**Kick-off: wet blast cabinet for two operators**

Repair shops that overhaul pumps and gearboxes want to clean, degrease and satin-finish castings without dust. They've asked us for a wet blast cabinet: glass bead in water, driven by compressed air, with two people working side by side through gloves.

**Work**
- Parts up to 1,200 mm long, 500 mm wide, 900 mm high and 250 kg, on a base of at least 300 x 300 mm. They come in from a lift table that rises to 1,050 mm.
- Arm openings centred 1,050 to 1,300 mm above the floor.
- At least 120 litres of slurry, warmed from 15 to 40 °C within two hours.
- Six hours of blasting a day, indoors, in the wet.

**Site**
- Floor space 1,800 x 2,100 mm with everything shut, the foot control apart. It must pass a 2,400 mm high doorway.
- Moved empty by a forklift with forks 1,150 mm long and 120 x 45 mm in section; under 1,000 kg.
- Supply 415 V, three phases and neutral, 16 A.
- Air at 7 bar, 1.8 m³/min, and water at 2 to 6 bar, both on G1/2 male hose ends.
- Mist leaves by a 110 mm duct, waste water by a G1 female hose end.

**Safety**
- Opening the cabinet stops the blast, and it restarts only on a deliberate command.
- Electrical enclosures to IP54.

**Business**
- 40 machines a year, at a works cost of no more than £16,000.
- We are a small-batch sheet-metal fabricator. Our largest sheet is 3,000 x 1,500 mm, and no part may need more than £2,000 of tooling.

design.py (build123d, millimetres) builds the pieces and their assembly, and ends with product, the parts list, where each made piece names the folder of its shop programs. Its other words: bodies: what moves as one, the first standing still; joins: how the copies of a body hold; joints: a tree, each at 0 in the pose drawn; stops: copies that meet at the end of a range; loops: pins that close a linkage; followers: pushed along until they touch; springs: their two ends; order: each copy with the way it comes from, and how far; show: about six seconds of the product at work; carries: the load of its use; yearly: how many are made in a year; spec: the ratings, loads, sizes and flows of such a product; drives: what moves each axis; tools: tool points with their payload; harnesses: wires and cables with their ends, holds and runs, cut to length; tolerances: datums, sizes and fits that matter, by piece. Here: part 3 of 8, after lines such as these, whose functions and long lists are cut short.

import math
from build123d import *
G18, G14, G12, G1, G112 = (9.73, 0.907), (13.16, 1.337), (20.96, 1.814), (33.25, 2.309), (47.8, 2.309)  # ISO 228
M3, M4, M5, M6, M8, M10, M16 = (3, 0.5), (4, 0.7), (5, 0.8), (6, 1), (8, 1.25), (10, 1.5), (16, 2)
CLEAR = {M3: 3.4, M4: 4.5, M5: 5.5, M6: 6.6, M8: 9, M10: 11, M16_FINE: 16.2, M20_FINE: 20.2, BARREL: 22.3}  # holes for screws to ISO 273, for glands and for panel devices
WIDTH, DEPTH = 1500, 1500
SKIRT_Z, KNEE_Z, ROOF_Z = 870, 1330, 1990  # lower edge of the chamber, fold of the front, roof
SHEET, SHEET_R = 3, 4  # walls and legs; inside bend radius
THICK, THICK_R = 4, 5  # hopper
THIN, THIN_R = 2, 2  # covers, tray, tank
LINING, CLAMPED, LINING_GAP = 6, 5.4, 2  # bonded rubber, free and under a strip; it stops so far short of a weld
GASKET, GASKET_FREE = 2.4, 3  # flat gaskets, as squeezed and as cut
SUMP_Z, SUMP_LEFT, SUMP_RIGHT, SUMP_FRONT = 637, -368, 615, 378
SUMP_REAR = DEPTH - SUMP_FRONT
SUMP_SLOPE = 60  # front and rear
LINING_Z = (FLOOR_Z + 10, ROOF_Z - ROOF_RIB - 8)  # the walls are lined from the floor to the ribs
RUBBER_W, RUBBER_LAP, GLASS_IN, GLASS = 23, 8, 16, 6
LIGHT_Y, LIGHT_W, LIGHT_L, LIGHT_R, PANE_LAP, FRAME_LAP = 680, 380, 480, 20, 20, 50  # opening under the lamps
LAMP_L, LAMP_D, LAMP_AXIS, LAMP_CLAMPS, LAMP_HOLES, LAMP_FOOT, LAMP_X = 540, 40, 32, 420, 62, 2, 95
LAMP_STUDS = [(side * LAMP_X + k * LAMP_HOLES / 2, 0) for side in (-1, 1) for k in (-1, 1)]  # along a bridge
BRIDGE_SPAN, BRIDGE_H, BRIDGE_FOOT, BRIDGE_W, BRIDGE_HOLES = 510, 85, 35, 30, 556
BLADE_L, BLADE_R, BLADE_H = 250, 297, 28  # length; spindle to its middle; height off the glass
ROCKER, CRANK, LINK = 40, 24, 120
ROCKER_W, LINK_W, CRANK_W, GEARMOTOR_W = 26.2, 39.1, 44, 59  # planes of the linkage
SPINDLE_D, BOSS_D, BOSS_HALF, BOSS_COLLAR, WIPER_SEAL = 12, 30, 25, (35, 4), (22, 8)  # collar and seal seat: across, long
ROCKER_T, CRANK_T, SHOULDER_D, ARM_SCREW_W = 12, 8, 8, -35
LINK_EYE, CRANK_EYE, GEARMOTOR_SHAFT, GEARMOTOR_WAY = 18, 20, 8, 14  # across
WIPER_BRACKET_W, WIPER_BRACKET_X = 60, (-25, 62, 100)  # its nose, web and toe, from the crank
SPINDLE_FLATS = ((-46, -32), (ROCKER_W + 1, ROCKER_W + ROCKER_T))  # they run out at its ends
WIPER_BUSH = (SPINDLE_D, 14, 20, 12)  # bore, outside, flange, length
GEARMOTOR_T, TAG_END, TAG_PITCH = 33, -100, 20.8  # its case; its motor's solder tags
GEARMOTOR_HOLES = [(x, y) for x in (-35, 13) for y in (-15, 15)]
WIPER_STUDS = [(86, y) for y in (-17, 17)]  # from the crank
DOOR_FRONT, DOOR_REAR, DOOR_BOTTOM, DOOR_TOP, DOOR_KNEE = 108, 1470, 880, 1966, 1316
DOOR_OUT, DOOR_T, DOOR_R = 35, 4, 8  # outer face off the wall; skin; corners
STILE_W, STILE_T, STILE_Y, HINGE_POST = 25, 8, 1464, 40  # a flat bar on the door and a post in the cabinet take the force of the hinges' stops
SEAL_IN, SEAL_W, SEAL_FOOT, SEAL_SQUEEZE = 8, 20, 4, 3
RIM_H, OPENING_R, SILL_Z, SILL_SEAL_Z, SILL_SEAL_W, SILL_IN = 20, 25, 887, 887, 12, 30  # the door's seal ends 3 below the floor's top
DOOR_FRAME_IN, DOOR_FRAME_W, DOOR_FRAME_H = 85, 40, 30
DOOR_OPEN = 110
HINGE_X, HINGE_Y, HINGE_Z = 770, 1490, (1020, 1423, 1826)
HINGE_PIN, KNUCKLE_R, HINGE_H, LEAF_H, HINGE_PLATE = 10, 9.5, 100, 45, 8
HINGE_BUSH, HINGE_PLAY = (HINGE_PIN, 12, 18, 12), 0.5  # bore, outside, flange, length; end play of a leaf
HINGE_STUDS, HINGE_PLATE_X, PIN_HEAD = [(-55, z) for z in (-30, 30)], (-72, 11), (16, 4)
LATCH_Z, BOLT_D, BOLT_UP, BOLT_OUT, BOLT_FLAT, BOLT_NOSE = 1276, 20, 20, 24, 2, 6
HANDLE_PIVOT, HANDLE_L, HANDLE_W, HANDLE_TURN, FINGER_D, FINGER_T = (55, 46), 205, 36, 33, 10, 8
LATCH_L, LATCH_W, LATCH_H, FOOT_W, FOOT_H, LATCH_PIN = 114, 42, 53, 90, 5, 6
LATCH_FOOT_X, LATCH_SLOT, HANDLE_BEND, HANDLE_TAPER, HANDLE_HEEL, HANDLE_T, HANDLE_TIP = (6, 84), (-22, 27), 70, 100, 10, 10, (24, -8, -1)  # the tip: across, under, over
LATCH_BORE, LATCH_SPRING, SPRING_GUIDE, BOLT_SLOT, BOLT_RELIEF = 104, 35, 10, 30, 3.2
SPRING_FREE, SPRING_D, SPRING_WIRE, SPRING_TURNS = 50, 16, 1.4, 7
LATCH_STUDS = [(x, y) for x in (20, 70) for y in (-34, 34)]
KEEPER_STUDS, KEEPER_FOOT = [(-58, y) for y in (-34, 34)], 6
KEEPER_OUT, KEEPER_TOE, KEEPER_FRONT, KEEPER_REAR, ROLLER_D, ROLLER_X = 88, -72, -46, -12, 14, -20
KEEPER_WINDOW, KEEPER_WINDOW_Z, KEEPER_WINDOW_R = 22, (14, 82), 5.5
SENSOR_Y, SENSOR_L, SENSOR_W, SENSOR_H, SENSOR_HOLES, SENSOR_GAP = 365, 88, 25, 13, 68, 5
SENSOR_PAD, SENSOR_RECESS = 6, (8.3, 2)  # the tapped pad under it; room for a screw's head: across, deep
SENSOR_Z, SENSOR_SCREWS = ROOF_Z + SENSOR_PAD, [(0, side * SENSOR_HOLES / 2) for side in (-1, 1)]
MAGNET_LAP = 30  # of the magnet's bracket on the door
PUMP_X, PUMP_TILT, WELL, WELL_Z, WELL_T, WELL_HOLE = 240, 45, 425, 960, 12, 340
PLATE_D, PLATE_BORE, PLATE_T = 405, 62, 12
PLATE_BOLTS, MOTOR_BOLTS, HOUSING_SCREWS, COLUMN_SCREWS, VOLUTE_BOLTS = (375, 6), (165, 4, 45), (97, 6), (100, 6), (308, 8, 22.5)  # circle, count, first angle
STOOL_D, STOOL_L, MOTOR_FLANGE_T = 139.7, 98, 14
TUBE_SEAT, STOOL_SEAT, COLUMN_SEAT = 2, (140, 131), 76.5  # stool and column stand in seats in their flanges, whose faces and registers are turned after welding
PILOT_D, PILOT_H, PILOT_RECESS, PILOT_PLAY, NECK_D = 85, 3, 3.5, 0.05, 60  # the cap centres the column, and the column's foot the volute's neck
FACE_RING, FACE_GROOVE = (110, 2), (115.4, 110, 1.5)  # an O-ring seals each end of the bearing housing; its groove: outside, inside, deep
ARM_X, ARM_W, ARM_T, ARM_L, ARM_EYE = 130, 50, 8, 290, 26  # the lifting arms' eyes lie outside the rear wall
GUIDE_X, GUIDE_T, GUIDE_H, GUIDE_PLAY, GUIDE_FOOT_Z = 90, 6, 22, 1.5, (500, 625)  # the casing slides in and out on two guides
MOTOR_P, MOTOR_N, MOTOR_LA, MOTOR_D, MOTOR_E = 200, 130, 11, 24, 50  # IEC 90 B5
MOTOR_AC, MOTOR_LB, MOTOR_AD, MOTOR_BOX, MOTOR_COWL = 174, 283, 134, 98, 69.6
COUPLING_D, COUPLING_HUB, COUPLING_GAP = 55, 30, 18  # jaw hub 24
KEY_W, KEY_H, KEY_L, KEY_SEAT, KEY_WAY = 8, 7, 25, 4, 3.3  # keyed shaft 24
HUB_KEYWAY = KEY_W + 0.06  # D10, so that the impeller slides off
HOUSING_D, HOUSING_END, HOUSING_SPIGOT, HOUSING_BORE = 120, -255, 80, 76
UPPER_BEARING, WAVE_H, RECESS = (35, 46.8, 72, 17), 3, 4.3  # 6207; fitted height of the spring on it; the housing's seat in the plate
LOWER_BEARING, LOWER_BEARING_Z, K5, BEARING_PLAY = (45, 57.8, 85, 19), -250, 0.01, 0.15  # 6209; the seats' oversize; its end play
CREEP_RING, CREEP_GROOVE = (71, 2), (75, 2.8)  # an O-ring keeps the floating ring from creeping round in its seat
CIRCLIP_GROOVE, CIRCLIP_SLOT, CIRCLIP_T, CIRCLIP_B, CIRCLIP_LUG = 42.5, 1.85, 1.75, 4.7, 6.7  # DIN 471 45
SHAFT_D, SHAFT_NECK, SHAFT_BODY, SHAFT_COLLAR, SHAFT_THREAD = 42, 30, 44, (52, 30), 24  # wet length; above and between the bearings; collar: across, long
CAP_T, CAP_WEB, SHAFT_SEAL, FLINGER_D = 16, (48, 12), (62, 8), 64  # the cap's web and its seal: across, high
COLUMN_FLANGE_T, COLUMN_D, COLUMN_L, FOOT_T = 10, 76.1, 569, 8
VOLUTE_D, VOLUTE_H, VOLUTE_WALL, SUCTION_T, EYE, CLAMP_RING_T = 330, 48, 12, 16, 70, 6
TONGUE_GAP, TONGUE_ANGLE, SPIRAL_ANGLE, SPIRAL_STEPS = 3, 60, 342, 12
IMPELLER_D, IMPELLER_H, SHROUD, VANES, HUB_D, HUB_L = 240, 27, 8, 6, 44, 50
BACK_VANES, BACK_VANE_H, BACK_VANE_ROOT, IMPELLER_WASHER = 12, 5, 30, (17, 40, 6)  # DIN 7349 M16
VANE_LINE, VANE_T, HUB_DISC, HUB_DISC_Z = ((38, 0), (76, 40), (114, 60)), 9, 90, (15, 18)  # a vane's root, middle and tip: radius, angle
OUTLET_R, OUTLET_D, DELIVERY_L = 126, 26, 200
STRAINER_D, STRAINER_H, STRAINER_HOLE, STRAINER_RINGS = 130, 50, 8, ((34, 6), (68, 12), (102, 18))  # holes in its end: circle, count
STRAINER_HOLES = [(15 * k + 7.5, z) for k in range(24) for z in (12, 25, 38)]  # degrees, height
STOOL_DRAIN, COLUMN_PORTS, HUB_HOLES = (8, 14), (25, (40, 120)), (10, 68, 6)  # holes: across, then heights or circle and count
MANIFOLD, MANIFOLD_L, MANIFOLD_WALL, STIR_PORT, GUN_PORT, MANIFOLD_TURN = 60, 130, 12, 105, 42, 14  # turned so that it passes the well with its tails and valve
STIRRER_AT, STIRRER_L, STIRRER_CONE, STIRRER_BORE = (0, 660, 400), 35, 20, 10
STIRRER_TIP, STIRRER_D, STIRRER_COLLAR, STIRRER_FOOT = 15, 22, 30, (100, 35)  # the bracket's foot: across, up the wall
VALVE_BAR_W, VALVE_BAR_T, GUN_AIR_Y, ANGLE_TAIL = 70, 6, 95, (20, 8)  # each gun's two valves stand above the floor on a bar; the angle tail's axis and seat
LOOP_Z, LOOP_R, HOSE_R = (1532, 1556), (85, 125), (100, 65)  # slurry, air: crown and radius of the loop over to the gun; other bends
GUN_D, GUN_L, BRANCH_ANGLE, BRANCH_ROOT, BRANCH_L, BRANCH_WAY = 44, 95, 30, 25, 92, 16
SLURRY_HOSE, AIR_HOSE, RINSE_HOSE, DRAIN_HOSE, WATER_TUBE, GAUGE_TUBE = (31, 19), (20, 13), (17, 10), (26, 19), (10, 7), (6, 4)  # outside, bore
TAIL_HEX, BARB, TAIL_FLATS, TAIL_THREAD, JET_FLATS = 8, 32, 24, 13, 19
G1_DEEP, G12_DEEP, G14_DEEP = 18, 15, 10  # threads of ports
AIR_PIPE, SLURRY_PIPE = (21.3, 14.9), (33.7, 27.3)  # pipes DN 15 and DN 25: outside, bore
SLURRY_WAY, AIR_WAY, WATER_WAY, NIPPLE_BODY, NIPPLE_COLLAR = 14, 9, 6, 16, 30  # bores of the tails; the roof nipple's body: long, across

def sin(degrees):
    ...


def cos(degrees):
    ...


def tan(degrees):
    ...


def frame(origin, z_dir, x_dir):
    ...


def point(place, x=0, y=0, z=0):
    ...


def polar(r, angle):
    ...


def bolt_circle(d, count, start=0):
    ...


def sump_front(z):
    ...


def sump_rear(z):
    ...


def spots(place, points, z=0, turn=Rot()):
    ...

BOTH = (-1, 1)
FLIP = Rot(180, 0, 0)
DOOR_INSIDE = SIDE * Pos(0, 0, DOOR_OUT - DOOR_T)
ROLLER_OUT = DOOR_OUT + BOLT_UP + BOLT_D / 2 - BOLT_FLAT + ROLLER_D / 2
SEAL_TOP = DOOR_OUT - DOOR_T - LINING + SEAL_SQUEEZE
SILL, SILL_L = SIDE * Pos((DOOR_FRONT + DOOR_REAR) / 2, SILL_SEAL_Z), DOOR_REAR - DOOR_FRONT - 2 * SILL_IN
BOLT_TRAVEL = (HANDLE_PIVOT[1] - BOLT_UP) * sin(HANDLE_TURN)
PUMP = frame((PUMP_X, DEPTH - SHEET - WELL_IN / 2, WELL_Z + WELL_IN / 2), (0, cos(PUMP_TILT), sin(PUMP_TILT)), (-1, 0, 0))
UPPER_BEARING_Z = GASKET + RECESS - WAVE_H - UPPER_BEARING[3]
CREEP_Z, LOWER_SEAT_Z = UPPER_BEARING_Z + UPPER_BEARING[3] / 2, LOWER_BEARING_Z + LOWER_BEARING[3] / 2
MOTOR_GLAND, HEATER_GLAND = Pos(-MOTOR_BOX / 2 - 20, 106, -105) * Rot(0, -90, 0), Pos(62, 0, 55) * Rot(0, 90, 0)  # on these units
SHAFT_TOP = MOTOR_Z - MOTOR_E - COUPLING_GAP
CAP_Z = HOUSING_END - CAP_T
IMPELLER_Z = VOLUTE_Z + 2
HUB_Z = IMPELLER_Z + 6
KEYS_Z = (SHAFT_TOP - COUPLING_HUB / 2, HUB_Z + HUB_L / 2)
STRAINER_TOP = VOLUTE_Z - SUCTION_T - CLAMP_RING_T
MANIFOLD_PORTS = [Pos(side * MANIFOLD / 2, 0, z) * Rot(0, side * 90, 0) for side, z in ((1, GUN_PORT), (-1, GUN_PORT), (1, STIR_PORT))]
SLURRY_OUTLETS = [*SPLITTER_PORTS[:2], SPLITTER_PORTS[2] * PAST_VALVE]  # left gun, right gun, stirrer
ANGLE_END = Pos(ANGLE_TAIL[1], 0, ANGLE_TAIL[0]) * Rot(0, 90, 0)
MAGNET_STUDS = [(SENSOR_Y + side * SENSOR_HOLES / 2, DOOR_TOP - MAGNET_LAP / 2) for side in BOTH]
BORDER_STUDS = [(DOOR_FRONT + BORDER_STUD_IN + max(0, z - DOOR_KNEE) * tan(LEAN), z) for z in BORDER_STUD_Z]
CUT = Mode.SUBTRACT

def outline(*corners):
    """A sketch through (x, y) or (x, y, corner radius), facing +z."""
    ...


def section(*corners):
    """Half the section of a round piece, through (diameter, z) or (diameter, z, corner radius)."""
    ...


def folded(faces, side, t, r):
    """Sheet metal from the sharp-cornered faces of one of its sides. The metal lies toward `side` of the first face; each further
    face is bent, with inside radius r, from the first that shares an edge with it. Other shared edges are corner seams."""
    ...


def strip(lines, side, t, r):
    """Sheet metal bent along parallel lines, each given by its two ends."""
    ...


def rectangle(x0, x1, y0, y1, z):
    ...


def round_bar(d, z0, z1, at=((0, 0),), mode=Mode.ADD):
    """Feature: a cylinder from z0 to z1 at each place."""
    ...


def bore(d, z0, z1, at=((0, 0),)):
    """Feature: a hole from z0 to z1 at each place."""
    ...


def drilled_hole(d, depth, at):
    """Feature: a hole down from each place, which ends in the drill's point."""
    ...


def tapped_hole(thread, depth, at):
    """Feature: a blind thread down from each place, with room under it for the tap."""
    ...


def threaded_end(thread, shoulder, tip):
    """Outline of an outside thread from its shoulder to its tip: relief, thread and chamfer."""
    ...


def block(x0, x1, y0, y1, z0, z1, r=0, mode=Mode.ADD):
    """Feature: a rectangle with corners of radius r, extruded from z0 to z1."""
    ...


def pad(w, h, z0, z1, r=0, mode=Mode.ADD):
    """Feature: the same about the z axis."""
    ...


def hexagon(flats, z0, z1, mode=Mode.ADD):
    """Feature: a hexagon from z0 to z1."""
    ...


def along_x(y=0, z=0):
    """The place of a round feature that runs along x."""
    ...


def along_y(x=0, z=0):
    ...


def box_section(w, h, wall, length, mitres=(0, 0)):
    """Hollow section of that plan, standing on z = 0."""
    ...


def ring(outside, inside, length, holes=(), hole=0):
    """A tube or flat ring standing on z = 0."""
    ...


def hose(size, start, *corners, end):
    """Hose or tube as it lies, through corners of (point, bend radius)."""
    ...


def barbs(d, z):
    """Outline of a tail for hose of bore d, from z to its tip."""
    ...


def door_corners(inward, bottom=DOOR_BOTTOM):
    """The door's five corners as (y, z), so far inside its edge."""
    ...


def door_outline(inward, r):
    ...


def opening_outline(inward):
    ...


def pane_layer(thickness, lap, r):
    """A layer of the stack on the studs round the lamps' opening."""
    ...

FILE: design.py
def make_lamp_pane():
    with BuildPart() as pane:
        pad(LIGHT_W + 2 * PANE_LAP, LIGHT_L + 2 * PANE_LAP, 0, GLASS, 5)
    return pane.part


def make_lamp_frame():
    return pane_layer(SHEET, 0, LIGHT_R)


def make_lamp_bridge():
    x, toe = BRIDGE_SPAN / 2, BRIDGE_SPAN / 2 + BRIDGE_FOOT
    lines = [[(u, y, z) for y in (-BRIDGE_W / 2, BRIDGE_W / 2)] for u, z in ((-toe, 0), (-x, 0), (-x, BRIDGE_H), (x, BRIDGE_H), (x, 0), (toe, 0))]
    with BuildPart() as bridge:
        add(strip(lines, (0, 0, 1), SHEET, SHEET_R))
        bore(CLEAR[M6], 0, SHEET, [(side * BRIDGE_HOLES / 2, 0) for side in BOTH])
        bore(M5[0], BRIDGE_H, BRIDGE_H + SHEET, LAMP_STUDS)
    return bridge.part


def make_lamp_clamps():
    with BuildPart() as clamps:
        for x in (-LAMP_CLAMPS / 2, LAMP_CLAMPS / 2):
            block(x - 10, x + 10, -38, 38, 0, LAMP_FOOT)
            block(x - 10, x + 10, -10, 10, 0, 16)
            round_bar(LAMP_D + 3, x - 10, x + 10, along_x(0, LAMP_AXIS))
            bore(LAMP_D, x - 10, x + 10, along_x(0, LAMP_AXIS))
            bore(CLEAR[M5], 0, LAMP_FOOT, [(x, side * LAMP_HOLES / 2) for side in BOTH])
    return clamps.part


def make_lamp_tube():
    with BuildPart() as tube:
        round_bar(LAMP_D, 25 - LAMP_L / 2, LAMP_L / 2 - 25, along_x(0, LAMP_AXIS))
        bore(LAMP_D - 8, -LAMP_L / 2, LAMP_L / 2, along_x(0, LAMP_AXIS))
    return tube.part


def make_lamp():  # end caps and LED strip
    with BuildPart() as lamp:
        for x in (-LAMP_L / 2, LAMP_L / 2 - 25):
            round_bar(LAMP_D, x, x + 25, along_x(0, LAMP_AXIS))
        pad(LAMP_L - 40, 22, LAMP_AXIS - 1.5, LAMP_AXIS + 1.5)
    return lamp.part


def make_wiper_boss():  # seats for two bushes and, on the wet side, a lip seal
    bush, (collar, collar_h), (seal, seal_l), end = WIPER_BUSH[1], BOSS_COLLAR, WIPER_SEAL, BOSS_HALF
    with BuildPart() as boss:
        revolve(section(
            (seal, -end, -0.5), (BOSS_D, -end, -0.5), (BOSS_D, 0), (collar, 0), (collar, collar_h), (BOSS_D, collar_h), (BOSS_D, end, -0.5),
            (bush, end), (bush, seal_l - end), (seal, seal_l - end)), Axis.Z)
    return boss.part


def spindle_blank():
    z0, z1, d = SPINDLE_FLATS[0][0], SPINDLE_FLATS[1][1], SPINDLE_D - 0.05
    return section((0, z0), (d, z0, -0.8), (d, z1, -0.8), (0, z1))


def make_wiper_spindle():
    with BuildPart() as spindle:
        revolve(spindle_blank(), Axis.Z)
        for ends in SPINDLE_FLATS:
            block(-SPINDLE_D / 2, SPINDLE_D / 2, -SPINDLE_D / 2, 1 - SPINDLE_D / 2, *ends, mode=CUT)  # flats for the set screws
    return spindle.part


def lever_outline(length, width):
    """A bar with round ends, from the origin up +y."""
    with BuildSketch() as bar:
        with Locations((0, length / 2)):
            SlotCenterToCenter(length, width, rotation=90)
    return bar.sketch


def make_wiper_rocker():
    with BuildPart() as rocker:
        extrude(lever_outline(ROCKER, 2 * SPINDLE_D), ROCKER_T)
        bore(SPINDLE_D, 0, ROCKER_T)
        bore(M6[0], 0, ROCKER_T, [(0, ROCKER)])
        bore(M5[0], -SPINDLE_D, 0, along_y(0, ROCKER_T / 2))
    return rocker.part


def make_wiper_link():
    with BuildPart() as link:
        extrude(lever_outline(LINK, LINK_EYE), THICK)
        bore(SHOULDER_D, 0, THICK, [(0, 0), (0, LINK)])
    return link.part


def make_wiper_crank():
    with BuildPart() as crank:
        extrude(lever_outline(CRANK, CRANK_EYE), CRANK_T)
        bore(GEARMOTOR_SHAFT, 0, CRANK_T)
        bore(M6[0], 0, CRANK_T, [(0, CRANK)])
        bore(M5[0], -CRANK_EYE / 2, 0, along_y(0, CRANK_T / 2))
    return crank.part


def make_shoulder_screw():  # the shoulder stands on z = 0
    with BuildPart() as screw:
        revolve(section((0, -8), (6, -8), (6, 0), (7.95, 0), (7.95, 5), (13, 5), (13, 10), (0, 10)), Axis.Z)
        hexagon(4, 7, 10, CUT)
    return screw.part


def make_wiper_bracket():
    top, (nose, web, toe) = GEARMOTOR_W - SHEET, WIPER_BRACKET_X
    lines = [[(x, side * WIPER_BRACKET_W / 2, z) for side in BOTH] for x, z in ((nose, top), (web, top), (web, 0), (toe, 0))]
    with BuildPart() as bracket:
        add(strip(lines, (0, 0, 1), SHEET, SHEET_R))
        bore(GEARMOTOR_WAY, top, GEARMOTOR_W)
        bore(CLEAR[M4], top, GEARMOTOR_W, [(-x, y) for x, y in GEARMOTOR_HOLES])
        bore(CLEAR[M6], 0, SHEET, WIPER_STUDS)
    return bracket.part


def make_wiper_gearbox():  # worm gear motor 58 x 40, its face on z = 0
    with BuildPart() as case:
        block(-40, 18, -20, 20, -GEARMOTOR_T, 0, 3)
        round_bar(13, 0, 1)
        bore(GEARMOTOR_SHAFT + 0.1, -GEARMOTOR_T, 1)
        bore(M4[0], -6, 0, GEARMOTOR_HOLES)
    return case.part


def make_wiper_motor():
    with BuildPart() as motor:
        round_bar(31.5, -92, -40, along_x(0, -GEARMOTOR_T / 2))
        fillet(motor.faces().sort_by(Axis.X)[0].edges(), 1.5)
        round_bar(12.6, -94.4, -92, along_x(0, -GEARMOTOR_T / 2))
    return motor.part


def make_wiper_motor_tags():
    with BuildPart() as tags:
        with Locations(*((TAG_END + 4, side * TAG_PITCH / 2, -GEARMOTOR_T / 2) for side in BOTH)):
            Box(8, 0.5, 2.8)
        bore(1.2, -TAG_PITCH, TAG_PITCH, along_y(TAG_END + 4, -GEARMOTOR_T / 2))
    return tags.part


def make_wiper_motor_shaft():
    with BuildPart() as shaft:
        round_bar(GEARMOTOR_SHAFT, -GEARMOTOR_T, 15)
        chamfer(shaft.edges().filter_by(GeomType.CIRCLE), 0.4)
        block(3, 5, -4, 4, 3, 15, mode=CUT)
    return shaft.part


def make_wiper_arm():
    """Head, hinged spring channel and rod, hanging down from the spindle."""
    tip = -(SHEET + GLASS) / 2 - BLADE_H
    with BuildPart() as arm:
        extrude(Plane.YZ * outline((-16, -38), (-16, -54, 4), (-60, -54, 100), (-150, -48, 2), (-150, -39, 2), (-60, -38)), 8, both=True)
        extrude(Plane.YZ * outline((-36, -36), (-36, -52), (-60, -52), (-125, -48), (-125, -36)), 6.5, both=True, mode=CUT)
        round_bar(26, -47, -BOSS_HALF - 0.3)
        block(-6, 6, -20, 0, -47, -39)
        round_bar(5, -9, 9, along_x(-26, -45) + along_x(-140, -43))  # rivets
        round_bar(8, -115, -48, along_y(0, -43))
        round_bar(2, -126, -35, along_y(0, -43))
        extrude(Plane.YZ * outline((-145, -45), (-BLADE_R - 12, tip - 4, 2), (-BLADE_R - 12, tip), (-BLADE_R + 12, tip), (-145, -42)), 3.5, both=True)
        bore(SPINDLE_D, -47, -BOSS_HALF)
        bore(M5[0], -13, 0, along_y(0, ARM_SCREW_W))
    return arm.part


def bow_outline(middle, span, foot, rise):
    """An arch of the blade's frame, seen from the side."""
    left, right, crown = middle - span / 2, middle + span / 2, foot - rise
    return Plane.YZ * outline((left, foot), (left, foot - 4), (middle - 10, crown), (middle + 10, crown), (right, foot - 4), (right, foot), (right - 6, foot), (middle, crown + 6), (left + 6, foot))


def make_wiper_bow():
    """A bow and two yokes spread the arm's pressure over four claws."""
    with BuildPart() as bow:
        extrude(bow_outline(0, 0.56 * BLADE_L, -15, BLADE_H - 15), 5, both=True)
        for side in BOTH:
            extrude(bow_outline(side * 0.26 * BLADE_L, 0.36 * BLADE_L, -7, 11), 4, both=True)
        pad(6, BLADE_L, -9, 0, mode=CUT)
    return bow.part


def make_wiper_blade():
    """Its lip lies on z = 0."""
    with BuildPart() as blade:
        extrude(Plane.XZ * outline((-0.5, 0), (0.5, 0), (3, -5), (3, -9), (-3, -9), (-3, -5)), BLADE_L / 2, both=True)
    return blade.part


# ---------------------------------------------------------------- door


def make_door_rim():
    """Flat bar round the opening; the seal clips over it."""
    with BuildPart() as rim:
        extrude(opening_outline(-SHEET / 2) - opening_outline(SHEET / 2), RIM_H)
    return rim.part


def make_door_seal():
    with BuildPart() as seal:
        extrude(Pos(0, 0, SEAL_FOOT) * (opening_outline(-SEAL_W / 2) - opening_outline(SEAL_W / 2)), SEAL_TOP - SEAL_FOOT)
        fillet(seal.edges().group_by(Axis.Z)[-1], 7)
        extrude(opening_outline(-SHEET / 2) - opening_outline(SHEET / 2), RIM_H - SHEET, mode=CUT)
    return seal.part


def make_sill_lip():
    with BuildPart() as lip:
        pad(SILL_L, SHEET, 0, RIM_H - SHEET)
    return lip.part


def make_sill_seal():
    with BuildPart() as seal:
        pad(SILL_L, SILL_SEAL_W, SEAL_FOOT, SEAL_TOP)
        fillet(seal.edges().filter_by(Axis.X).group_by(Axis.Z)[-1], 5)
        pad(SILL_L, SHEET, 0, RIM_H - SHEET, mode=CUT)
    return seal.part


def make_door_skin():  # z = 0 is its inner face
    with BuildPart() as skin:
        extrude(outline(*[(y, z, DOOR_R) if y < STILE_Y else (STILE_Y, z) for y, z in door_corners(0)]), DOOR_T)
        bore(M6[0], 0, DOOR_T, BORDER_STUDS + MAGNET_STUDS + spots(Pos(DOOR_FRONT, LATCH_Z), LATCH_STUDS))
    return skin.part


def make_door_stile():  # along the skin's rear edge; the hinges' leaves are welded to it
    with BuildPart() as stile:
        block(-STILE_W, 0, 0, STILE_T, 0, DOOR_TOP - DOOR_BOTTOM)
    return stile.part


def make_hinge_post():  # in the chamber's corner, open below
    return box_section(HINGE_POST, HINGE_POST, SHEET, ROOF_Z - SHEET - LINING_Z[0])


def door_member(k):
    """Place, length and mitres of the frame's member along the door's side k."""
    corners = [Vector(p) for p in door_corners(DOOR_FRAME_IN)]
    before, run, after = (corners[(k + n + 1) % 5] - corners[(k + n) % 5] for n in (-1, 0, 1))
    place = DOOR_INSIDE * frame(corners[k] + run / 2 - Vector(0, 0, DOOR_FRAME_H), (0, 0, 1), run)
    return place, run.length, (before.get_angle(run) / 2, run.get_angle(after) / 2)


def door_bar(k):
    return box_section(DOOR_FRAME_W, DOOR_FRAME_H, THIN, *door_member(k)[1:])


def make_door_bottom_bar():
    return door_bar(0)


def make_door_rear_bar():
    return door_bar(1)


def make_door_top_bar():
    return door_bar(2)


def make_door_slant_bar():
    return door_bar(3)


def make_door_front_bar():
    return door_bar(4)


def make_door_lining():
    with BuildPart() as lining:
        extrude(door_outline(DOOR_FRAME_IN + DOOR_FRAME_W + LINING_GAP, 3), LINING)
    return lining.part


def make_door_border():
    with BuildPart() as border:
        extrude(door_outline(0, DOOR_R) - door_outline(DOOR_FRAME_IN - LINING_GAP, 2), LINING)
        block(DOOR_REAR - SEAL_IN, DEPTH, 0, ROOF_Z, 0, LINING, mode=CUT)
        bore(CLEAR[M6], 0, LINING, BORDER_STUDS)
    return border.part


def make_hinge_bracket():  # about the pin
    wall, gap = DEPTH - HINGE_Y, LEAF_H / 2 + 1
    with BuildPart() as bracket:
        block(*HINGE_PLATE_X, wall, wall + HINGE_PLATE, -HINGE_H / 2, HINGE_H / 2)
        for z0, z1 in ((-HINGE_H / 2, -gap), (gap + HINGE_PLAY, HINGE_H / 2)):
            round_bar(2 * wall, z0, z1)
            block(-wall, wall, 0, wall, z0, z1)
        bore(HINGE_PIN, -HINGE_H / 2, HINGE_H / 2)
        for x, z in HINGE_STUDS:
            bore(CLEAR[M8], wall, wall + HINGE_PLATE, along_y(x, z))
    return bracket.part


def make_hinge_leaf():  # its slanted face meets the bracket when the door is wide open
    wall, edge, past = DEPTH - HINGE_Y, STILE_Y + STILE_T - HINGE_Y, DOOR_OPEN - 90
    stop = lambda y: ((wall + y * sin(past)) / cos(past), y)
    heel = (KNUCKLE_R * cos(past) - wall) / sin(past)
    with BuildPart() as leaf:
        round_bar(2 * KNUCKLE_R, -LEAF_H / 2, LEAF_H / 2)
        extrude(outline((-KNUCKLE_R, 0), (-KNUCKLE_R, edge), stop(edge), stop(heel), (KNUCKLE_R, 0)), LEAF_H / 2, both=True)
        bore(HINGE_BUSH[1], -LEAF_H / 2, LEAF_H / 2)
    return leaf.part


def make_hinge_pin():  # it runs in the bushes, and is pressed into the upper knuckle
    runs, tight, end, step = HINGE_PIN - 0.04, HINGE_PIN + 0.03, HINGE_H / 2, LEAF_H / 2 + 6
    head, top = PIN_HEAD[0], end + PIN_HEAD[1]
    with BuildPart() as pin:
        revolve(section((0, -end), (runs, -end, -1), (runs, step), (tight, step + 1), (tight, end), (head, end), (head, top, 1.5), (0, top)), Axis.Z)
    return pin.part


def foot_outline(x0, x1, half):
    """A foot that stands out on both sides of a body, with round roots."""
    side = [(x0 - 5, half), (x0, half, 4), (x0, FOOT_W / 2, 8), (x1, FOOT_W / 2, 8), (x1, half, 4), (x1 + 5, half)]
    return outline(*side, *((x, -y, *r) for x, y, *r in side[::-1]))


def make_latch_housing():  # x runs back from the door's edge, z out of its face
    x, z = HANDLE_PIVOT
    with BuildPart() as housing:
        block(0, LATCH_L, -LATCH_W / 2, LATCH_W / 2, 0, LATCH_H)
        fillet(housing.edges().filter_by(Axis.X).group_by(Axis.Z)[-1], 5)
        extrude(foot_outline(*LATCH_FOOT_X, LATCH_W / 2), FOOT_H)
        bore(BOLT_D, 0, LATCH_BORE - 2, along_x(0, BOLT_UP))
        bore(BOLT_D - 0.4, 0, LATCH_BORE, along_x(0, BOLT_UP))  # flat seat for the spring
        block(x + LATCH_SLOT[0], x + LATCH_SLOT[1], -FINGER_T / 2 - 0.2, FINGER_T / 2 + 0.2, BOLT_UP, LATCH_H, 3.5, CUT)
        bore(LATCH_PIN, -LATCH_W / 2, LATCH_W / 2, along_y(x, z))
        bore(CLEAR[M6], 0, FOOT_H, LATCH_STUDS)
    return housing.part


def bolt_blank():
    back = LATCH_BORE - LATCH_SPRING
    return section((0, -BOLT_OUT), (BOLT_D - 0.1, -BOLT_OUT), (BOLT_D - 0.1, back, -0.5), (SPRING_GUIDE, back), (SPRING_GUIDE, LATCH_BORE - BOLT_TRAVEL, -1), (0, LATCH_BORE - BOLT_TRAVEL))


def bolt_slot():
    """Room for the handle's finger while the door slams; the cross arm leaves the working face flat."""
    face, half = HANDLE_PIVOT[0] + FINGER_D / 2, FINGER_T / 2 + 0.2
    arm, tip, r = face - 2 * BOLT_RELIEF, half + BOLT_RELIEF, BOLT_RELIEF - 0.1
    side = [(face - BOLT_SLOT, half, 3.5), (arm, half), (arm, tip, r), (face, tip, r)]
    return outline(*side, *((x, -y, *r) for x, y, *r in side[::-1]))


def make_latch_bolt():  # along x; the bevel rides over the keeper's edge and roller
    r = BOLT_D / 2
    with BuildPart() as bolt:
        revolve(along_x()[0] * bolt_blank(), Axis.X)
        extrude(Plane.XZ * outline((-BOLT_OUT, BOLT_NOSE), (-BOLT_OUT, -r), (BOLT_NOSE + r - BOLT_OUT, -r)), r, both=True, mode=CUT)
        block(-BOLT_OUT, -4, -r, r, r - BOLT_FLAT, r, mode=CUT)
        extrude(bolt_slot(), r, both=True, mode=CUT)
    return bolt.part


def handle_plan():
    side = [(-HANDLE_HEEL, HANDLE_W / 2), (HANDLE_TAPER, HANDLE_W / 2), (HANDLE_L, HANDLE_TIP[0] / 2, 10)]
    return outline(*((x, -y, *r) for x, y, *r in side), *side[::-1])


def handle_side():
    """The lever, seen from the side: it rests on the housing, and its heel meets that when the bolt is drawn."""
    under = LATCH_H - HANDLE_PIVOT[1]
    heel = [(-HANDLE_HEEL, (under + HANDLE_HEEL * sin(HANDLE_TURN)) / cos(HANDLE_TURN)), (under * tan(HANDLE_TURN / 2), under)]
    tip = [(HANDLE_L, z, 3) for z in HANDLE_TIP[1:]]
    return Plane.XZ * outline(*heel, (HANDLE_BEND, under, 60), *tip, (HANDLE_BEND, under + HANDLE_T, 60), (-HANDLE_HEEL, under + HANDLE_T))


def make_latch_handle():  # about its pin
    reach, under, r = HANDLE_PIVOT[1] - BOLT_UP, LATCH_H - HANDLE_PIVOT[1], FINGER_D / 2
    with BuildPart() as handle:
        extrude(handle_side(), HANDLE_W / 2, both=True)
        extrude(handle_plan(), 20, both=True, mode=Mode.INTERSECT)
        extrude(Plane.XZ * outline((-r, -reach), (r, -reach), (r, -14, 20), (10, under, 7), (22, under), (22, under + 9), (-10, under + 9), (-10, 0, 10), (-r, -14, 20)), FINGER_T / 2, both=True)
        round_bar(FINGER_D, -FINGER_T / 2, FINGER_T / 2, along_y(0, -reach))
        bore(LATCH_PIN + 0.1, -FINGER_T / 2, FINGER_T / 2, along_y())
    return handle.part


def make_latch_keeper():  # x runs back from the door's edge, z out of the wall
    half, window = LATCH_W / 2, [(side * KEEPER_WINDOW / 2, z, KEEPER_WINDOW_R) for side in BOTH for z in KEEPER_WINDOW_Z[::side]]
    side = [(FOOT_W / 2, 0), (FOOT_W / 2, KEEPER_FOOT), (half, KEEPER_FOOT, 6.5), (half, KEEPER_OUT, 4)]
    with BuildPart() as keeper:
        extrude(Plane.YZ.offset(KEEPER_FRONT) * outline(*side, *((-y, *rest) for y, *rest in side[::-1])), KEEPER_REAR - KEEPER_FRONT)
        block(KEEPER_TOE, KEEPER_FRONT, -FOOT_W / 2, FOOT_W / 2, 0, KEEPER_FOOT)
        fillet(keeper.edges().filter_by(Axis.Z).group_by(Axis.X)[0], 8)
        extrude(Plane.YZ * outline(*window), KEEPER_FRONT, mode=CUT)
        bore(LATCH_PIN, -half, half, along_y(ROLLER_X, ROLLER_OUT))
        bore(CLEAR[M6], 0, KEEPER_FOOT, KEEPER_STUDS)
    return keeper.part


def make_keeper_roller():
    return ring(ROLLER_D, LATCH_PIN + 0.1, KEEPER_WINDOW - 1)


def make_latch_spring():
    return ring(SPRING_D, SPRING_D - 2 * SPRING_WIRE, LATCH_SPRING)


def sensor_case(hole):
    with BuildPart() as case:
        pad(SENSOR_W, SENSOR_L, 0, SENSOR_H, 4)
        bore(hole, 0, SENSOR_H, SENSOR_SCREWS)
    return case.part


def make_switch_pad():
    with BuildPart() as seat:
        pad(SENSOR_W, SENSOR_L, -SENSOR_PAD, 0, 4)
        bore(M4[0], -SENSOR_PAD, 0, SENSOR_SCREWS)
    return seat.part


def make_door_switch():
    with BuildPart() as switch:
        add(sensor_case(CLEAR[M4]))
        bore(SENSOR_RECESS[0], SENSOR_H - SENSOR_RECESS[1], SENSOR_H, SENSOR_SCREWS)
    return switch.part


def make_door_magnet():
    return sensor_case(M4[0])


def make_magnet_bracket():  # about the magnet
    x = DOOR_OUT - SENSOR_GAP - SENSOR_W / 2
    lines = [[(u, y, z) for y in (-SENSOR_L / 2, SENSOR_L / 2)] for u, z in ((-SENSOR_W / 2, SENSOR_H), (x, SENSOR_H), (x, DOOR_TOP - SENSOR_Z - MAGNET_LAP))]
    with BuildPart() as bracket:
        add(strip(lines, (0, 0, 1), SHEET, SHEET_R))
        bore(CLEAR[M4], SENSOR_H, SENSOR_H + SHEET, SENSOR_SCREWS)
        for y, z in MAGNET_STUDS:
            bore(CLEAR[M6], x, x + SHEET, along_x(y - SENSOR_Y, z - SENSOR_Z))
    return bracket.part


# ---------------------------------------------------------------- pump


def make_pump_gasket():
    return ring(PLATE_D, WELL_HOLE, GASKET_FREE, bolt_circle(*PLATE_BOLTS), CLEAR[M10])


def make_pump_plate():
    with BuildPart() as plate:
        round_bar(PLATE_D, 0, PLATE_T)
        bore(HOUSING_SPIGOT, 0, RECESS)
        bore(PLATE_BORE, 0, PLATE_T)
        bore(CLEAR[M10], 0, PLATE_T, bolt_circle(*PLATE_BOLTS))
        bore(CLEAR[M8], 0, PLATE_T, bolt_circle(*HOUSING_SCREWS))
        add(ring(*FACE_GROOVE), mode=CUT)
        add(Pos(0, 0, PLATE_T - TUBE_SEAT) * ring(*STOOL_SEAT, TUBE_SEAT), mode=CUT)
    return plate.part


def make_lifting_arm():  # a two-leg sling takes the pump by these, one on each side of its motor
    with BuildPart() as arm:
        with BuildSketch():
            Rectangle(ARM_W, ARM_L, align=(Align.CENTER, Align.MIN))
            with Locations((0, ARM_L)):
                Circle(ARM_W / 2)
                Circle(ARM_EYE / 2, mode=CUT)
        extrude(amount=ARM_T / 2, both=True)
    return arm.part


def make_pump_guide():  # as (y, z): from the well plate, over the pan's lining, to a foot on the sump's rear
    edge = -math.sqrt((VOLUTE_D / 2 + GUIDE_PLAY) ** 2 - (GUIDE_X - GUIDE_T / 2) ** 2)
    at = lambda under, along, r=0: (*tuple(point(PUMP, 0, edge - under, along))[1:], r)
    crease = point(PUMP.inverse() * Pos(0, SUMP_REAR, SUMP_Z)).Z
    with BuildPart() as guide:
        extrude(outline(
            at(GUIDE_H + 18, -WELL_T), at(6, -WELL_T), at(0, -WELL_T - 40), at(0, STRAINER_TOP - 10, 5), at(GUIDE_H, STRAINER_TOP - 10, 5),
            *((sump_rear(z), z) for z in GUIDE_FOOT_Z), at(GUIDE_H, crease - 5, 5)), GUIDE_T / 2, both=True)
    return guide.part


def make_motor_stool():  # it also guards the coupling
    with BuildPart() as stool:
        add(ring(STOOL_D, STOOL_D - 2 * THICK, STOOL_L))
        bore(STOOL_DRAIN[0], -STOOL_D, 0, along_y(0, STOOL_DRAIN[1]))
    return stool.part


def make_motor_flange():  # IEC 90 B5 bell
    seat = STOOL_SEAT[0]
    with BuildPart() as flange:
        revolve(section((MOTOR_N, TUBE_SEAT), (seat, TUBE_SEAT), (seat, 0), (MOTOR_P, 0), (MOTOR_P, MOTOR_FLANGE_T), (MOTOR_N, MOTOR_FLANGE_T, -1)), Axis.Z)
        bore(M10[0], 0, MOTOR_FLANGE_T, bolt_circle(*MOTOR_BOLTS))
    return flange.part


def make_pump_motor():  # the flange's face on z = 0
    front, back = -44, MOTOR_COWL - MOTOR_LB
    with BuildPart() as housing:
        with BuildSketch(Plane.XY.offset(back)):
            Circle(MOTOR_AC * 0.44)
            with PolarLocations(MOTOR_AC * 0.45, 36):
                Rectangle(17, 3)
        extrude(amount=front - back)
        round_bar(167, front - 21, front)
        round_bar(137, front, 0)
        round_bar(MOTOR_P, -MOTOR_LA, 0)
        round_bar(MOTOR_N, 0, 3.5)
        bore(12, -MOTOR_LA, 0, bolt_circle(*MOTOR_BOLTS))
        block(-MOTOR_BOX / 2, MOTOR_BOX / 2, 69, MOTOR_AD - 8, front - 12 - MOTOR_BOX, front - 12)  # terminal box
        block(-MOTOR_BOX / 2 - 2, MOTOR_BOX / 2 + 2, MOTOR_AD - 8, MOTOR_AD, front - 14 - MOTOR_BOX, front - 10, 3)
        round_bar(22, -25, 0, [MOTOR_GLAND])  # its gland
        bore(MOTOR_D + 0.2, -MOTOR_LB, 4)
    return housing.part


def make_pump_motor_cowl():
    end, inside = Pos(0, 0, -MOTOR_LB), 0.94 * MOTOR_AC
    with BuildPart() as cowl:
        revolve(end * section((0, 0), (MOTOR_AC, 0, 8.7), (MOTOR_AC, MOTOR_COWL), (inside, MOTOR_COWL), (inside, 3), (0, 3)), Axis.Z)
        with BuildSketch(end):
            for share in (0.36, 0.3, 0.24, 0.18, 0.12):
                Circle(MOTOR_AC * (share + 0.018))
                Circle(MOTOR_AC * (share - 0.018), mode=CUT)
            with PolarLocations(0, 3):
                Rectangle(MOTOR_AC, 7, mode=CUT)
        extrude(amount=3, mode=CUT)
    return cowl.part

def make_pump_motor_shaft():  # with its key and fan
    with BuildPart() as shaft:
        round_bar(MOTOR_D, 18 - MOTOR_LB, MOTOR_E)
        block(-KEY_W / 2, KEY_W / 2, 0, MOTOR_D / 2 + KEY_H - KEY_SEAT, 5, MOTOR_E - 5)
        round_bar(35, 21 - MOTOR_LB, 49 - MOTOR_LB)
        with Locations((0, 0, 35 - MOTOR_LB)):
            with PolarLocations(38, 7):
                Box(49, 3, 28)
    return shaft.part


def coupling_jaws(count, start, inner, play):
    with BuildSketch() as jaws:
        with PolarLocations(0, count, start):
            Polygon((0, 0), (COUPLING_D, -COUPLING_D * tan(11.25 - play)), (COUPLING_D, COUPLING_D * tan(11.25 - play)), align=None)
        Circle(COUPLING_D / 2, mode=Mode.INTERSECT)
        Circle(inner / 2, mode=CUT)
    return jaws.sketch


def make_coupling_hub():
    with BuildPart() as hub:
        round_bar(COUPLING_D, 0, COUPLING_HUB)
        extrude(Pos(0, 0, COUPLING_HUB) * coupling_jaws(4, 22.5, 38, 0), COUPLING_GAP - 2)
        bore(MOTOR_D, 0, COUPLING_HUB)
        block(-KEY_W / 2, KEY_W / 2, 0, MOTOR_D / 2 + KEY_WAY, 0, COUPLING_HUB, mode=CUT)
        bore(M5[0], 0, COUPLING_D, along_y(0, COUPLING_HUB / 2))
    return hub.part


def make_coupling_spider():
    with BuildPart() as spider:
        extrude(coupling_jaws(8, 0, 30, 0), COUPLING_GAP - 4)
        add(ring(37.4, 27, COUPLING_GAP - 4))
        round_bar(4, -2, COUPLING_GAP - 2, bolt_circle(46, 8))  # pips space it from the hubs
    return spider.part


def key_outline(y, z):
    with BuildSketch(Plane.XZ.offset(-y)) as key:
        with Locations((0, z)):
            SlotOverall(KEY_L, KEY_W, rotation=90)
    return key.sketch


def make_shaft_key():  # DIN 6885 A
    with BuildPart() as key:
        extrude(key_outline(0, 0), -KEY_H)
    return key.part


def shaft_section(stock=0):
    """The bearing seats are k5 and have lead-ins; stock is left on them for grinding."""
    hub, upper, lower, seat = SHAFT_TOP - COUPLING_HUB, UPPER_BEARING_Z + UPPER_BEARING[3] + 2, LOWER_BEARING_Z + LOWER_BEARING[3], HUB_Z + HUB_L
    small, large, keyed, groove = UPPER_BEARING[0] + K5 + stock, LOWER_BEARING[0] + K5 + stock, MOTOR_D - 0.02, LOWER_BEARING_Z - CIRCLIP_SLOT
    (collar, collar_l), lead_in, tip = SHAFT_COLLAR, -1 - stock / 2, HUB_Z + 1 - SHAFT_THREAD
    return section(
        (0, SHAFT_TOP), (keyed, SHAFT_TOP, -1), (keyed, hub), (SHAFT_NECK, hub, -0.5), (SHAFT_NECK, upper), (small, upper, lead_in), (small, UPPER_BEARING_Z),
        (SHAFT_BODY, UPPER_BEARING_Z, -0.5), (SHAFT_BODY, lower + collar_l), (collar, lower + collar_l, -0.5), (collar, lower, -0.5), (large, lower), (large, LOWER_BEARING_Z),
        (CIRCLIP_GROOVE, LOWER_BEARING_Z), (CIRCLIP_GROOVE, groove), (large, groove), (large, groove - 4, lead_in),
        (SHAFT_D, groove - 4), (SHAFT_D, seat, -1.5), (keyed, seat), (keyed, HUB_Z + 1, -0.5), *threaded_end(M16, HUB_Z + 1, tip), (0, tip))


def make_pump_shaft():
    with BuildPart() as shaft:
        revolve(shaft_section(), Axis.Z)
        for z in KEYS_Z:
            extrude(key_outline(MOTOR_D / 2 - KEY_SEAT, z), -KEY_H, mode=CUT)
    return shaft.part


def housing_holes():
    """Thread, depth and places of the screws in the bearing housing's two ends."""
    return [(M8, 16, spots(Pos(), bolt_circle(*HOUSING_SCREWS), GASKET)), (M6, 12, spots(Pos(), bolt_circle(*COLUMN_SCREWS), HOUSING_END, FLIP))]


def make_bearing_housing():  # the lower bearing locates the shaft, the upper one floats under a wave spring; both seats are bored from below
    shoulder, top, spigot, seat = LOWER_BEARING_Z + LOWER_BEARING[3], GASKET + RECESS - 0.3, HOUSING_SPIGOT - 0.05, UPPER_BEARING_Z - 4
    with BuildPart() as housing:
        revolve(section(
            (UPPER_BEARING[2], top, -1), (spigot, top, -0.5), (spigot, GASKET), (HOUSING_D, GASKET, -1), (HOUSING_D, HOUSING_END, -1),
            (LOWER_BEARING[2], HOUSING_END, -1), (LOWER_BEARING[2], shoulder), (HOUSING_BORE, shoulder), (HOUSING_BORE, seat - 4), (UPPER_BEARING[2], seat)), Axis.Z)
        bore(CREEP_GROOVE[0], CREEP_Z - CREEP_GROOVE[1] / 2, CREEP_Z + CREEP_GROOVE[1] / 2)
        for thread, depth, places in housing_holes():
            tapped_hole(thread, depth, places)
    return housing.part


def cap_section():
    """Its spigot stops just short of the lower bearing's outer ring, so that its flange closes on the O-ring."""
    spigot, pilot, top, room = LOWER_BEARING[2] - PILOT_PLAY, PILOT_D - PILOT_PLAY, LOWER_BEARING_Z - CAP_Z - BEARING_PLAY, FLINGER_D + 6
    return section(
        (SHAFT_SEAL[0], 0, -0.8), (room, 0), (room, -PILOT_H), (pilot, -PILOT_H, -0.5), (pilot, 0), (HOUSING_D, 0, -0.5), (HOUSING_D, CAP_T, -0.5), (spigot, CAP_T), (spigot, top, -0.5),
        (HOUSING_BORE, top), (HOUSING_BORE, CAP_WEB[1]), CAP_WEB, (CAP_WEB[0], SHAFT_SEAL[1]), SHAFT_SEAL)


def make_bearing_cap():
    with BuildPart() as cap:
        revolve(cap_section(), Axis.Z)
        add(Pos(0, 0, CAP_T - FACE_GROOVE[2]) * ring(*FACE_GROOVE), mode=CUT)
        bore(CLEAR[M6], 0, CAP_T, bolt_circle(*COLUMN_SCREWS))
    return cap.part


def make_flinger():
    return ring(FLINGER_D, SHAFT_D - 1, LINING)


def make_column_flange():
    with BuildPart() as flange:
        add(ring(HOUSING_D, COLUMN_D - 2 * SHEET, COLUMN_FLANGE_T, bolt_circle(*COLUMN_SCREWS), CLEAR[M6]))
        bore(COLUMN_SEAT, 0, TUBE_SEAT)
        bore(PILOT_D, COLUMN_FLANGE_T - PILOT_RECESS, COLUMN_FLANGE_T)
    return flange.part


def make_pump_column():
    with BuildPart() as column:
        add(ring(COLUMN_D, COLUMN_D - 2 * SHEET, COLUMN_L))
        for z in COLUMN_PORTS[1]:
            bore(COLUMN_PORTS[0], -COLUMN_D, COLUMN_D, along_y(0, z))  # leakage past the shaft falls back into the sump
    return column.part


def make_column_foot():
    with BuildPart() as foot:
        add(ring(VOLUTE_D, NECK_D, FOOT_T, bolt_circle(*VOLUTE_BOLTS), CLEAR[M8]))
        bore(COLUMN_SEAT, FOOT_T - TUBE_SEAT, FOOT_T)
        bore(OUTLET_D, 0, FOOT_T, [(0, OUTLET_R)])
    return foot.part


def threaded_pipe(pipe, length, thread, foot, head):
    """Pipe on z = 0 with a thread so long at its foot and at its head."""
    chamfer_by = -round(0.65 * thread[1], 1)
    lower = [(thread[0], 0, chamfer_by), (thread[0], foot), (pipe[0], foot + 1)] if foot else [(pipe[0], 0)]
    with BuildPart() as piece:
        revolve(section((pipe[1], 0), *lower, (pipe[0], length - head - 1), (thread[0], length - head), (thread[0], length, chamfer_by), (pipe[1], length)), Axis.Z)
    return piece.part


def make_delivery_pipe():  # G1 male at the top
    return threaded_pipe(SLURRY_PIPE, DELIVERY_L, G1, 0, G1_DEEP + 6)


def make_volute():  # its spiral widens clockwise, seen from the motor, from the tongue to the outlet
    tongue, throat = IMPELLER_D / 2 + TONGUE_GAP, OUTLET_R + OUTLET_D / 2 + 2
    spiral = [polar(tongue + (throat - tongue) * k / SPIRAL_STEPS, TONGUE_ANGLE - SPIRAL_ANGLE * k / SPIRAL_STEPS) for k in range(SPIRAL_STEPS + 1)]
    with BuildPart() as volute:
        add(ring(VOLUTE_D, HUB_D + 3, VOLUTE_H, bolt_circle(*VOLUTE_BOLTS), CLEAR[M8]))
        revolve(section((HUB_D + 3, VOLUTE_H), (NECK_D - 0.2, VOLUTE_H), (NECK_D - 0.2, VOLUTE_H + FOOT_T, -1), (HUB_D + 3, VOLUTE_H + FOOT_T)), Axis.Z)  # the neck throttles on the hub
        with BuildSketch():
            with BuildLine():
                for k in range(0, SPIRAL_STEPS, 2):
                    ThreePointArc(*spiral[k:k + 3])
                Line(spiral[-1], spiral[0])
            make_face()
            Circle(tongue - 0.5)
        extrude(amount=VOLUTE_H - VOLUTE_WALL, mode=CUT)
        bore(OUTLET_D, VOLUTE_H - VOLUTE_WALL, VOLUTE_H, [(0, OUTLET_R)])
    return volute.part


def hub_section(z):
    """The impeller's insert: a disc that the resin keys on, and a boss that sleeves the shaft through the volute's neck."""
    under, over = (z + h for h in HUB_DISC_Z)
    return section((0, z), (HUB_D, z), (HUB_D, under), (HUB_DISC, under), (HUB_DISC, over), (HUB_D, over), (HUB_D, z + HUB_L), (0, z + HUB_L))


def make_impeller_hub():
    with BuildPart() as hub:
        revolve(hub_section(0), Axis.Z)
        bore(HUB_HOLES[0], *HUB_DISC_Z, bolt_circle(*HUB_HOLES[1:]))
        bore(MOTOR_D, 0, HUB_L)
        block(-HUB_KEYWAY / 2, HUB_KEYWAY / 2, 0, MOTOR_D / 2 + KEY_WAY, 0, HUB_L, mode=CUT)
    return hub.part


def make_impeller():  # half open, with vanes swept back; those on its back take the pressure off the neck
    rise = HUB_Z - IMPELLER_Z
    with BuildPart() as impeller:
        with BuildSketch():
            with BuildLine(mode=Mode.PRIVATE) as vane:
                ThreePointArc(*(polar(*at) for at in VANE_LINE))
            with PolarLocations(0, VANES):
                SlotArc(vane.edge(), VANE_T)
        extrude(amount=IMPELLER_H - SHROUD)
        round_bar(IMPELLER_D, IMPELLER_H - SHROUD, IMPELLER_H)
        with BuildSketch(Plane.XY.offset(IMPELLER_H)):
            with PolarLocations((IMPELLER_D / 2 + BACK_VANE_ROOT) / 2, BACK_VANES):
                SlotOverall(IMPELLER_D / 2 - BACK_VANE_ROOT - 2, VANE_T)
        extrude(amount=BACK_VANE_H)
        revolve(hub_section(rise), Axis.Z, mode=CUT)
        round_bar(HUB_HOLES[0], rise + HUB_DISC_Z[0], rise + HUB_DISC_Z[1], bolt_circle(*HUB_HOLES[1:]))
    return impeller.part


def make_suction_cover():
    with BuildPart() as cover:
        revolve(section((EYE, 0, 8), (VOLUTE_D, 0), (VOLUTE_D, SUCTION_T), (EYE, SUCTION_T)), Axis.Z)
        bore(CLEAR[M8], 0, SUCTION_T, bolt_circle(*VOLUTE_BOLTS))
    return cover.part


def make_clamp_ring():
    return ring(VOLUTE_D, STRAINER_D - 10, CLAMP_RING_T, bolt_circle(*VOLUTE_BOLTS), CLEAR[M8])


def make_strainer_drum():
    with BuildPart() as drum:
        add(ring(STRAINER_D, STRAINER_D - 2 * THIN, STRAINER_H))
        bore(STRAINER_HOLE, STRAINER_D / 2 - 5, STRAINER_D / 2 + 1, [Rot(0, 0, angle) * along_x(0, z)[0] for angle, z in STRAINER_HOLES])
    return drum.part


def make_strainer_end():
    return ring(STRAINER_D, STRAINER_HOLE, THIN, [p for circle in STRAINER_RINGS for p in bolt_circle(*circle)], STRAINER_HOLE)


def make_slurry_manifold():  # G1 in, three G1/2 out
    with BuildPart() as manifold:
        pad(MANIFOLD, MANIFOLD, 0, MANIFOLD_L, 10)
        bore(OUTLET_D, 0, MANIFOLD_L - MANIFOLD_WALL)
        bore(BRANCH_WAY, -MANIFOLD / 2, 0, MANIFOLD_PORTS)
        tapped_hole(G1, G1_DEEP + 2, [FLIP])
        tapped_hole(G12, G12_DEEP, MANIFOLD_PORTS)
    return manifold.part


def hose_tail(d, passage):
    with BuildPart() as tail:
        revolve(section((0, -TAIL_THREAD), *threaded_end(G12, 0, -TAIL_THREAD)[::-1], (d - 1, 0), *barbs(d, TAIL_HEX), (0, TAIL_HEX + BARB)), Axis.Z)
        hexagon(TAIL_FLATS, 0, TAIL_HEX)
        bore(passage, -TAIL_THREAD, TAIL_HEX + BARB)
    return tail.part


def make_slurry_tail():
    return hose_tail(SLURRY_HOSE[1], SLURRY_WAY)


def make_air_tail():
    return hose_tail(AIR_HOSE[1], AIR_WAY)


def make_angle_tail():  # G1/2 male
    d, (high, seat) = AIR_HOSE[1], ANGLE_TAIL
    with BuildPart() as tail:
        round_bar(G12[0], -TAIL_THREAD, high + 10)
        hexagon(TAIL_FLATS, 0, TAIL_HEX)
        revolve(ANGLE_END * section((0, -seat), (d - 1, -seat), *barbs(d, TAIL_HEX)[1:], (0, TAIL_HEX + BARB)), Axis(ANGLE_END))
        bore(d + 1, -TAIL_THREAD, high + 7)
        bore(AIR_WAY, -seat, TAIL_HEX + BARB, [ANGLE_END])
    return tail.part


def make_stirrer_nozzle():
    root, collar = STIRRER_CONE - STIRRER_L, THICK + TAIL_HEX
    with BuildPart() as nozzle:
        revolve(section(
            (STIRRER_BORE, -STIRRER_L), (STIRRER_TIP, -STIRRER_L), (STIRRER_D, root), (STIRRER_D, THICK), (STIRRER_COLLAR, THICK), (STIRRER_COLLAR, collar),
            *barbs(SLURRY_HOSE[1], collar), (STIRRER_BORE, collar + BARB)), Axis.Z)
        drilled_hole(SLURRY_WAY, collar + BARB - root, [Pos(0, 0, collar + BARB)])
    return nozzle.part


def make_stirrer_bracket():  # its foot lies on the sump's front wall
    root, x, up = sump_front(STIRRER_AT[2]) - STIRRER_AT[1], STIRRER_FOOT[0] / 2, STIRRER_FOOT[1]
    side = [(x, root, 0), (x, root + up, 0), (STIRRER_D, STIRRER_D, 0)]
    foot = [(u, root - v * cos(SUMP_SLOPE), v * sin(SUMP_SLOPE)) for u, v, _ in rectangle(-x, x, 0, up, 0)]
    with BuildPart() as bracket:
        add(folded([side + [(-u, y, z) for u, y, z in side[::-1]], foot], (0, 0, 1), THICK, THICK_R))
        fillet(bracket.edges().filter_by(Axis.Z).group_by(Axis.Y)[-1], 15)
        bore(STIRRER_D + 0.1, 0, THICK)
    return bracket.part


def make_stirrer_hose():
    port, (x, y, z) = SLURRY_OUTLETS[2], STIRRER_AT
    return hose(SLURRY_HOSE, point(port, z=TAIL_HEX), (point(port, z=145), LOOP_R[0]), ((x, y, z + 200), HOSE_R[0]), end=(x, y, z + THICK + TAIL_HEX))
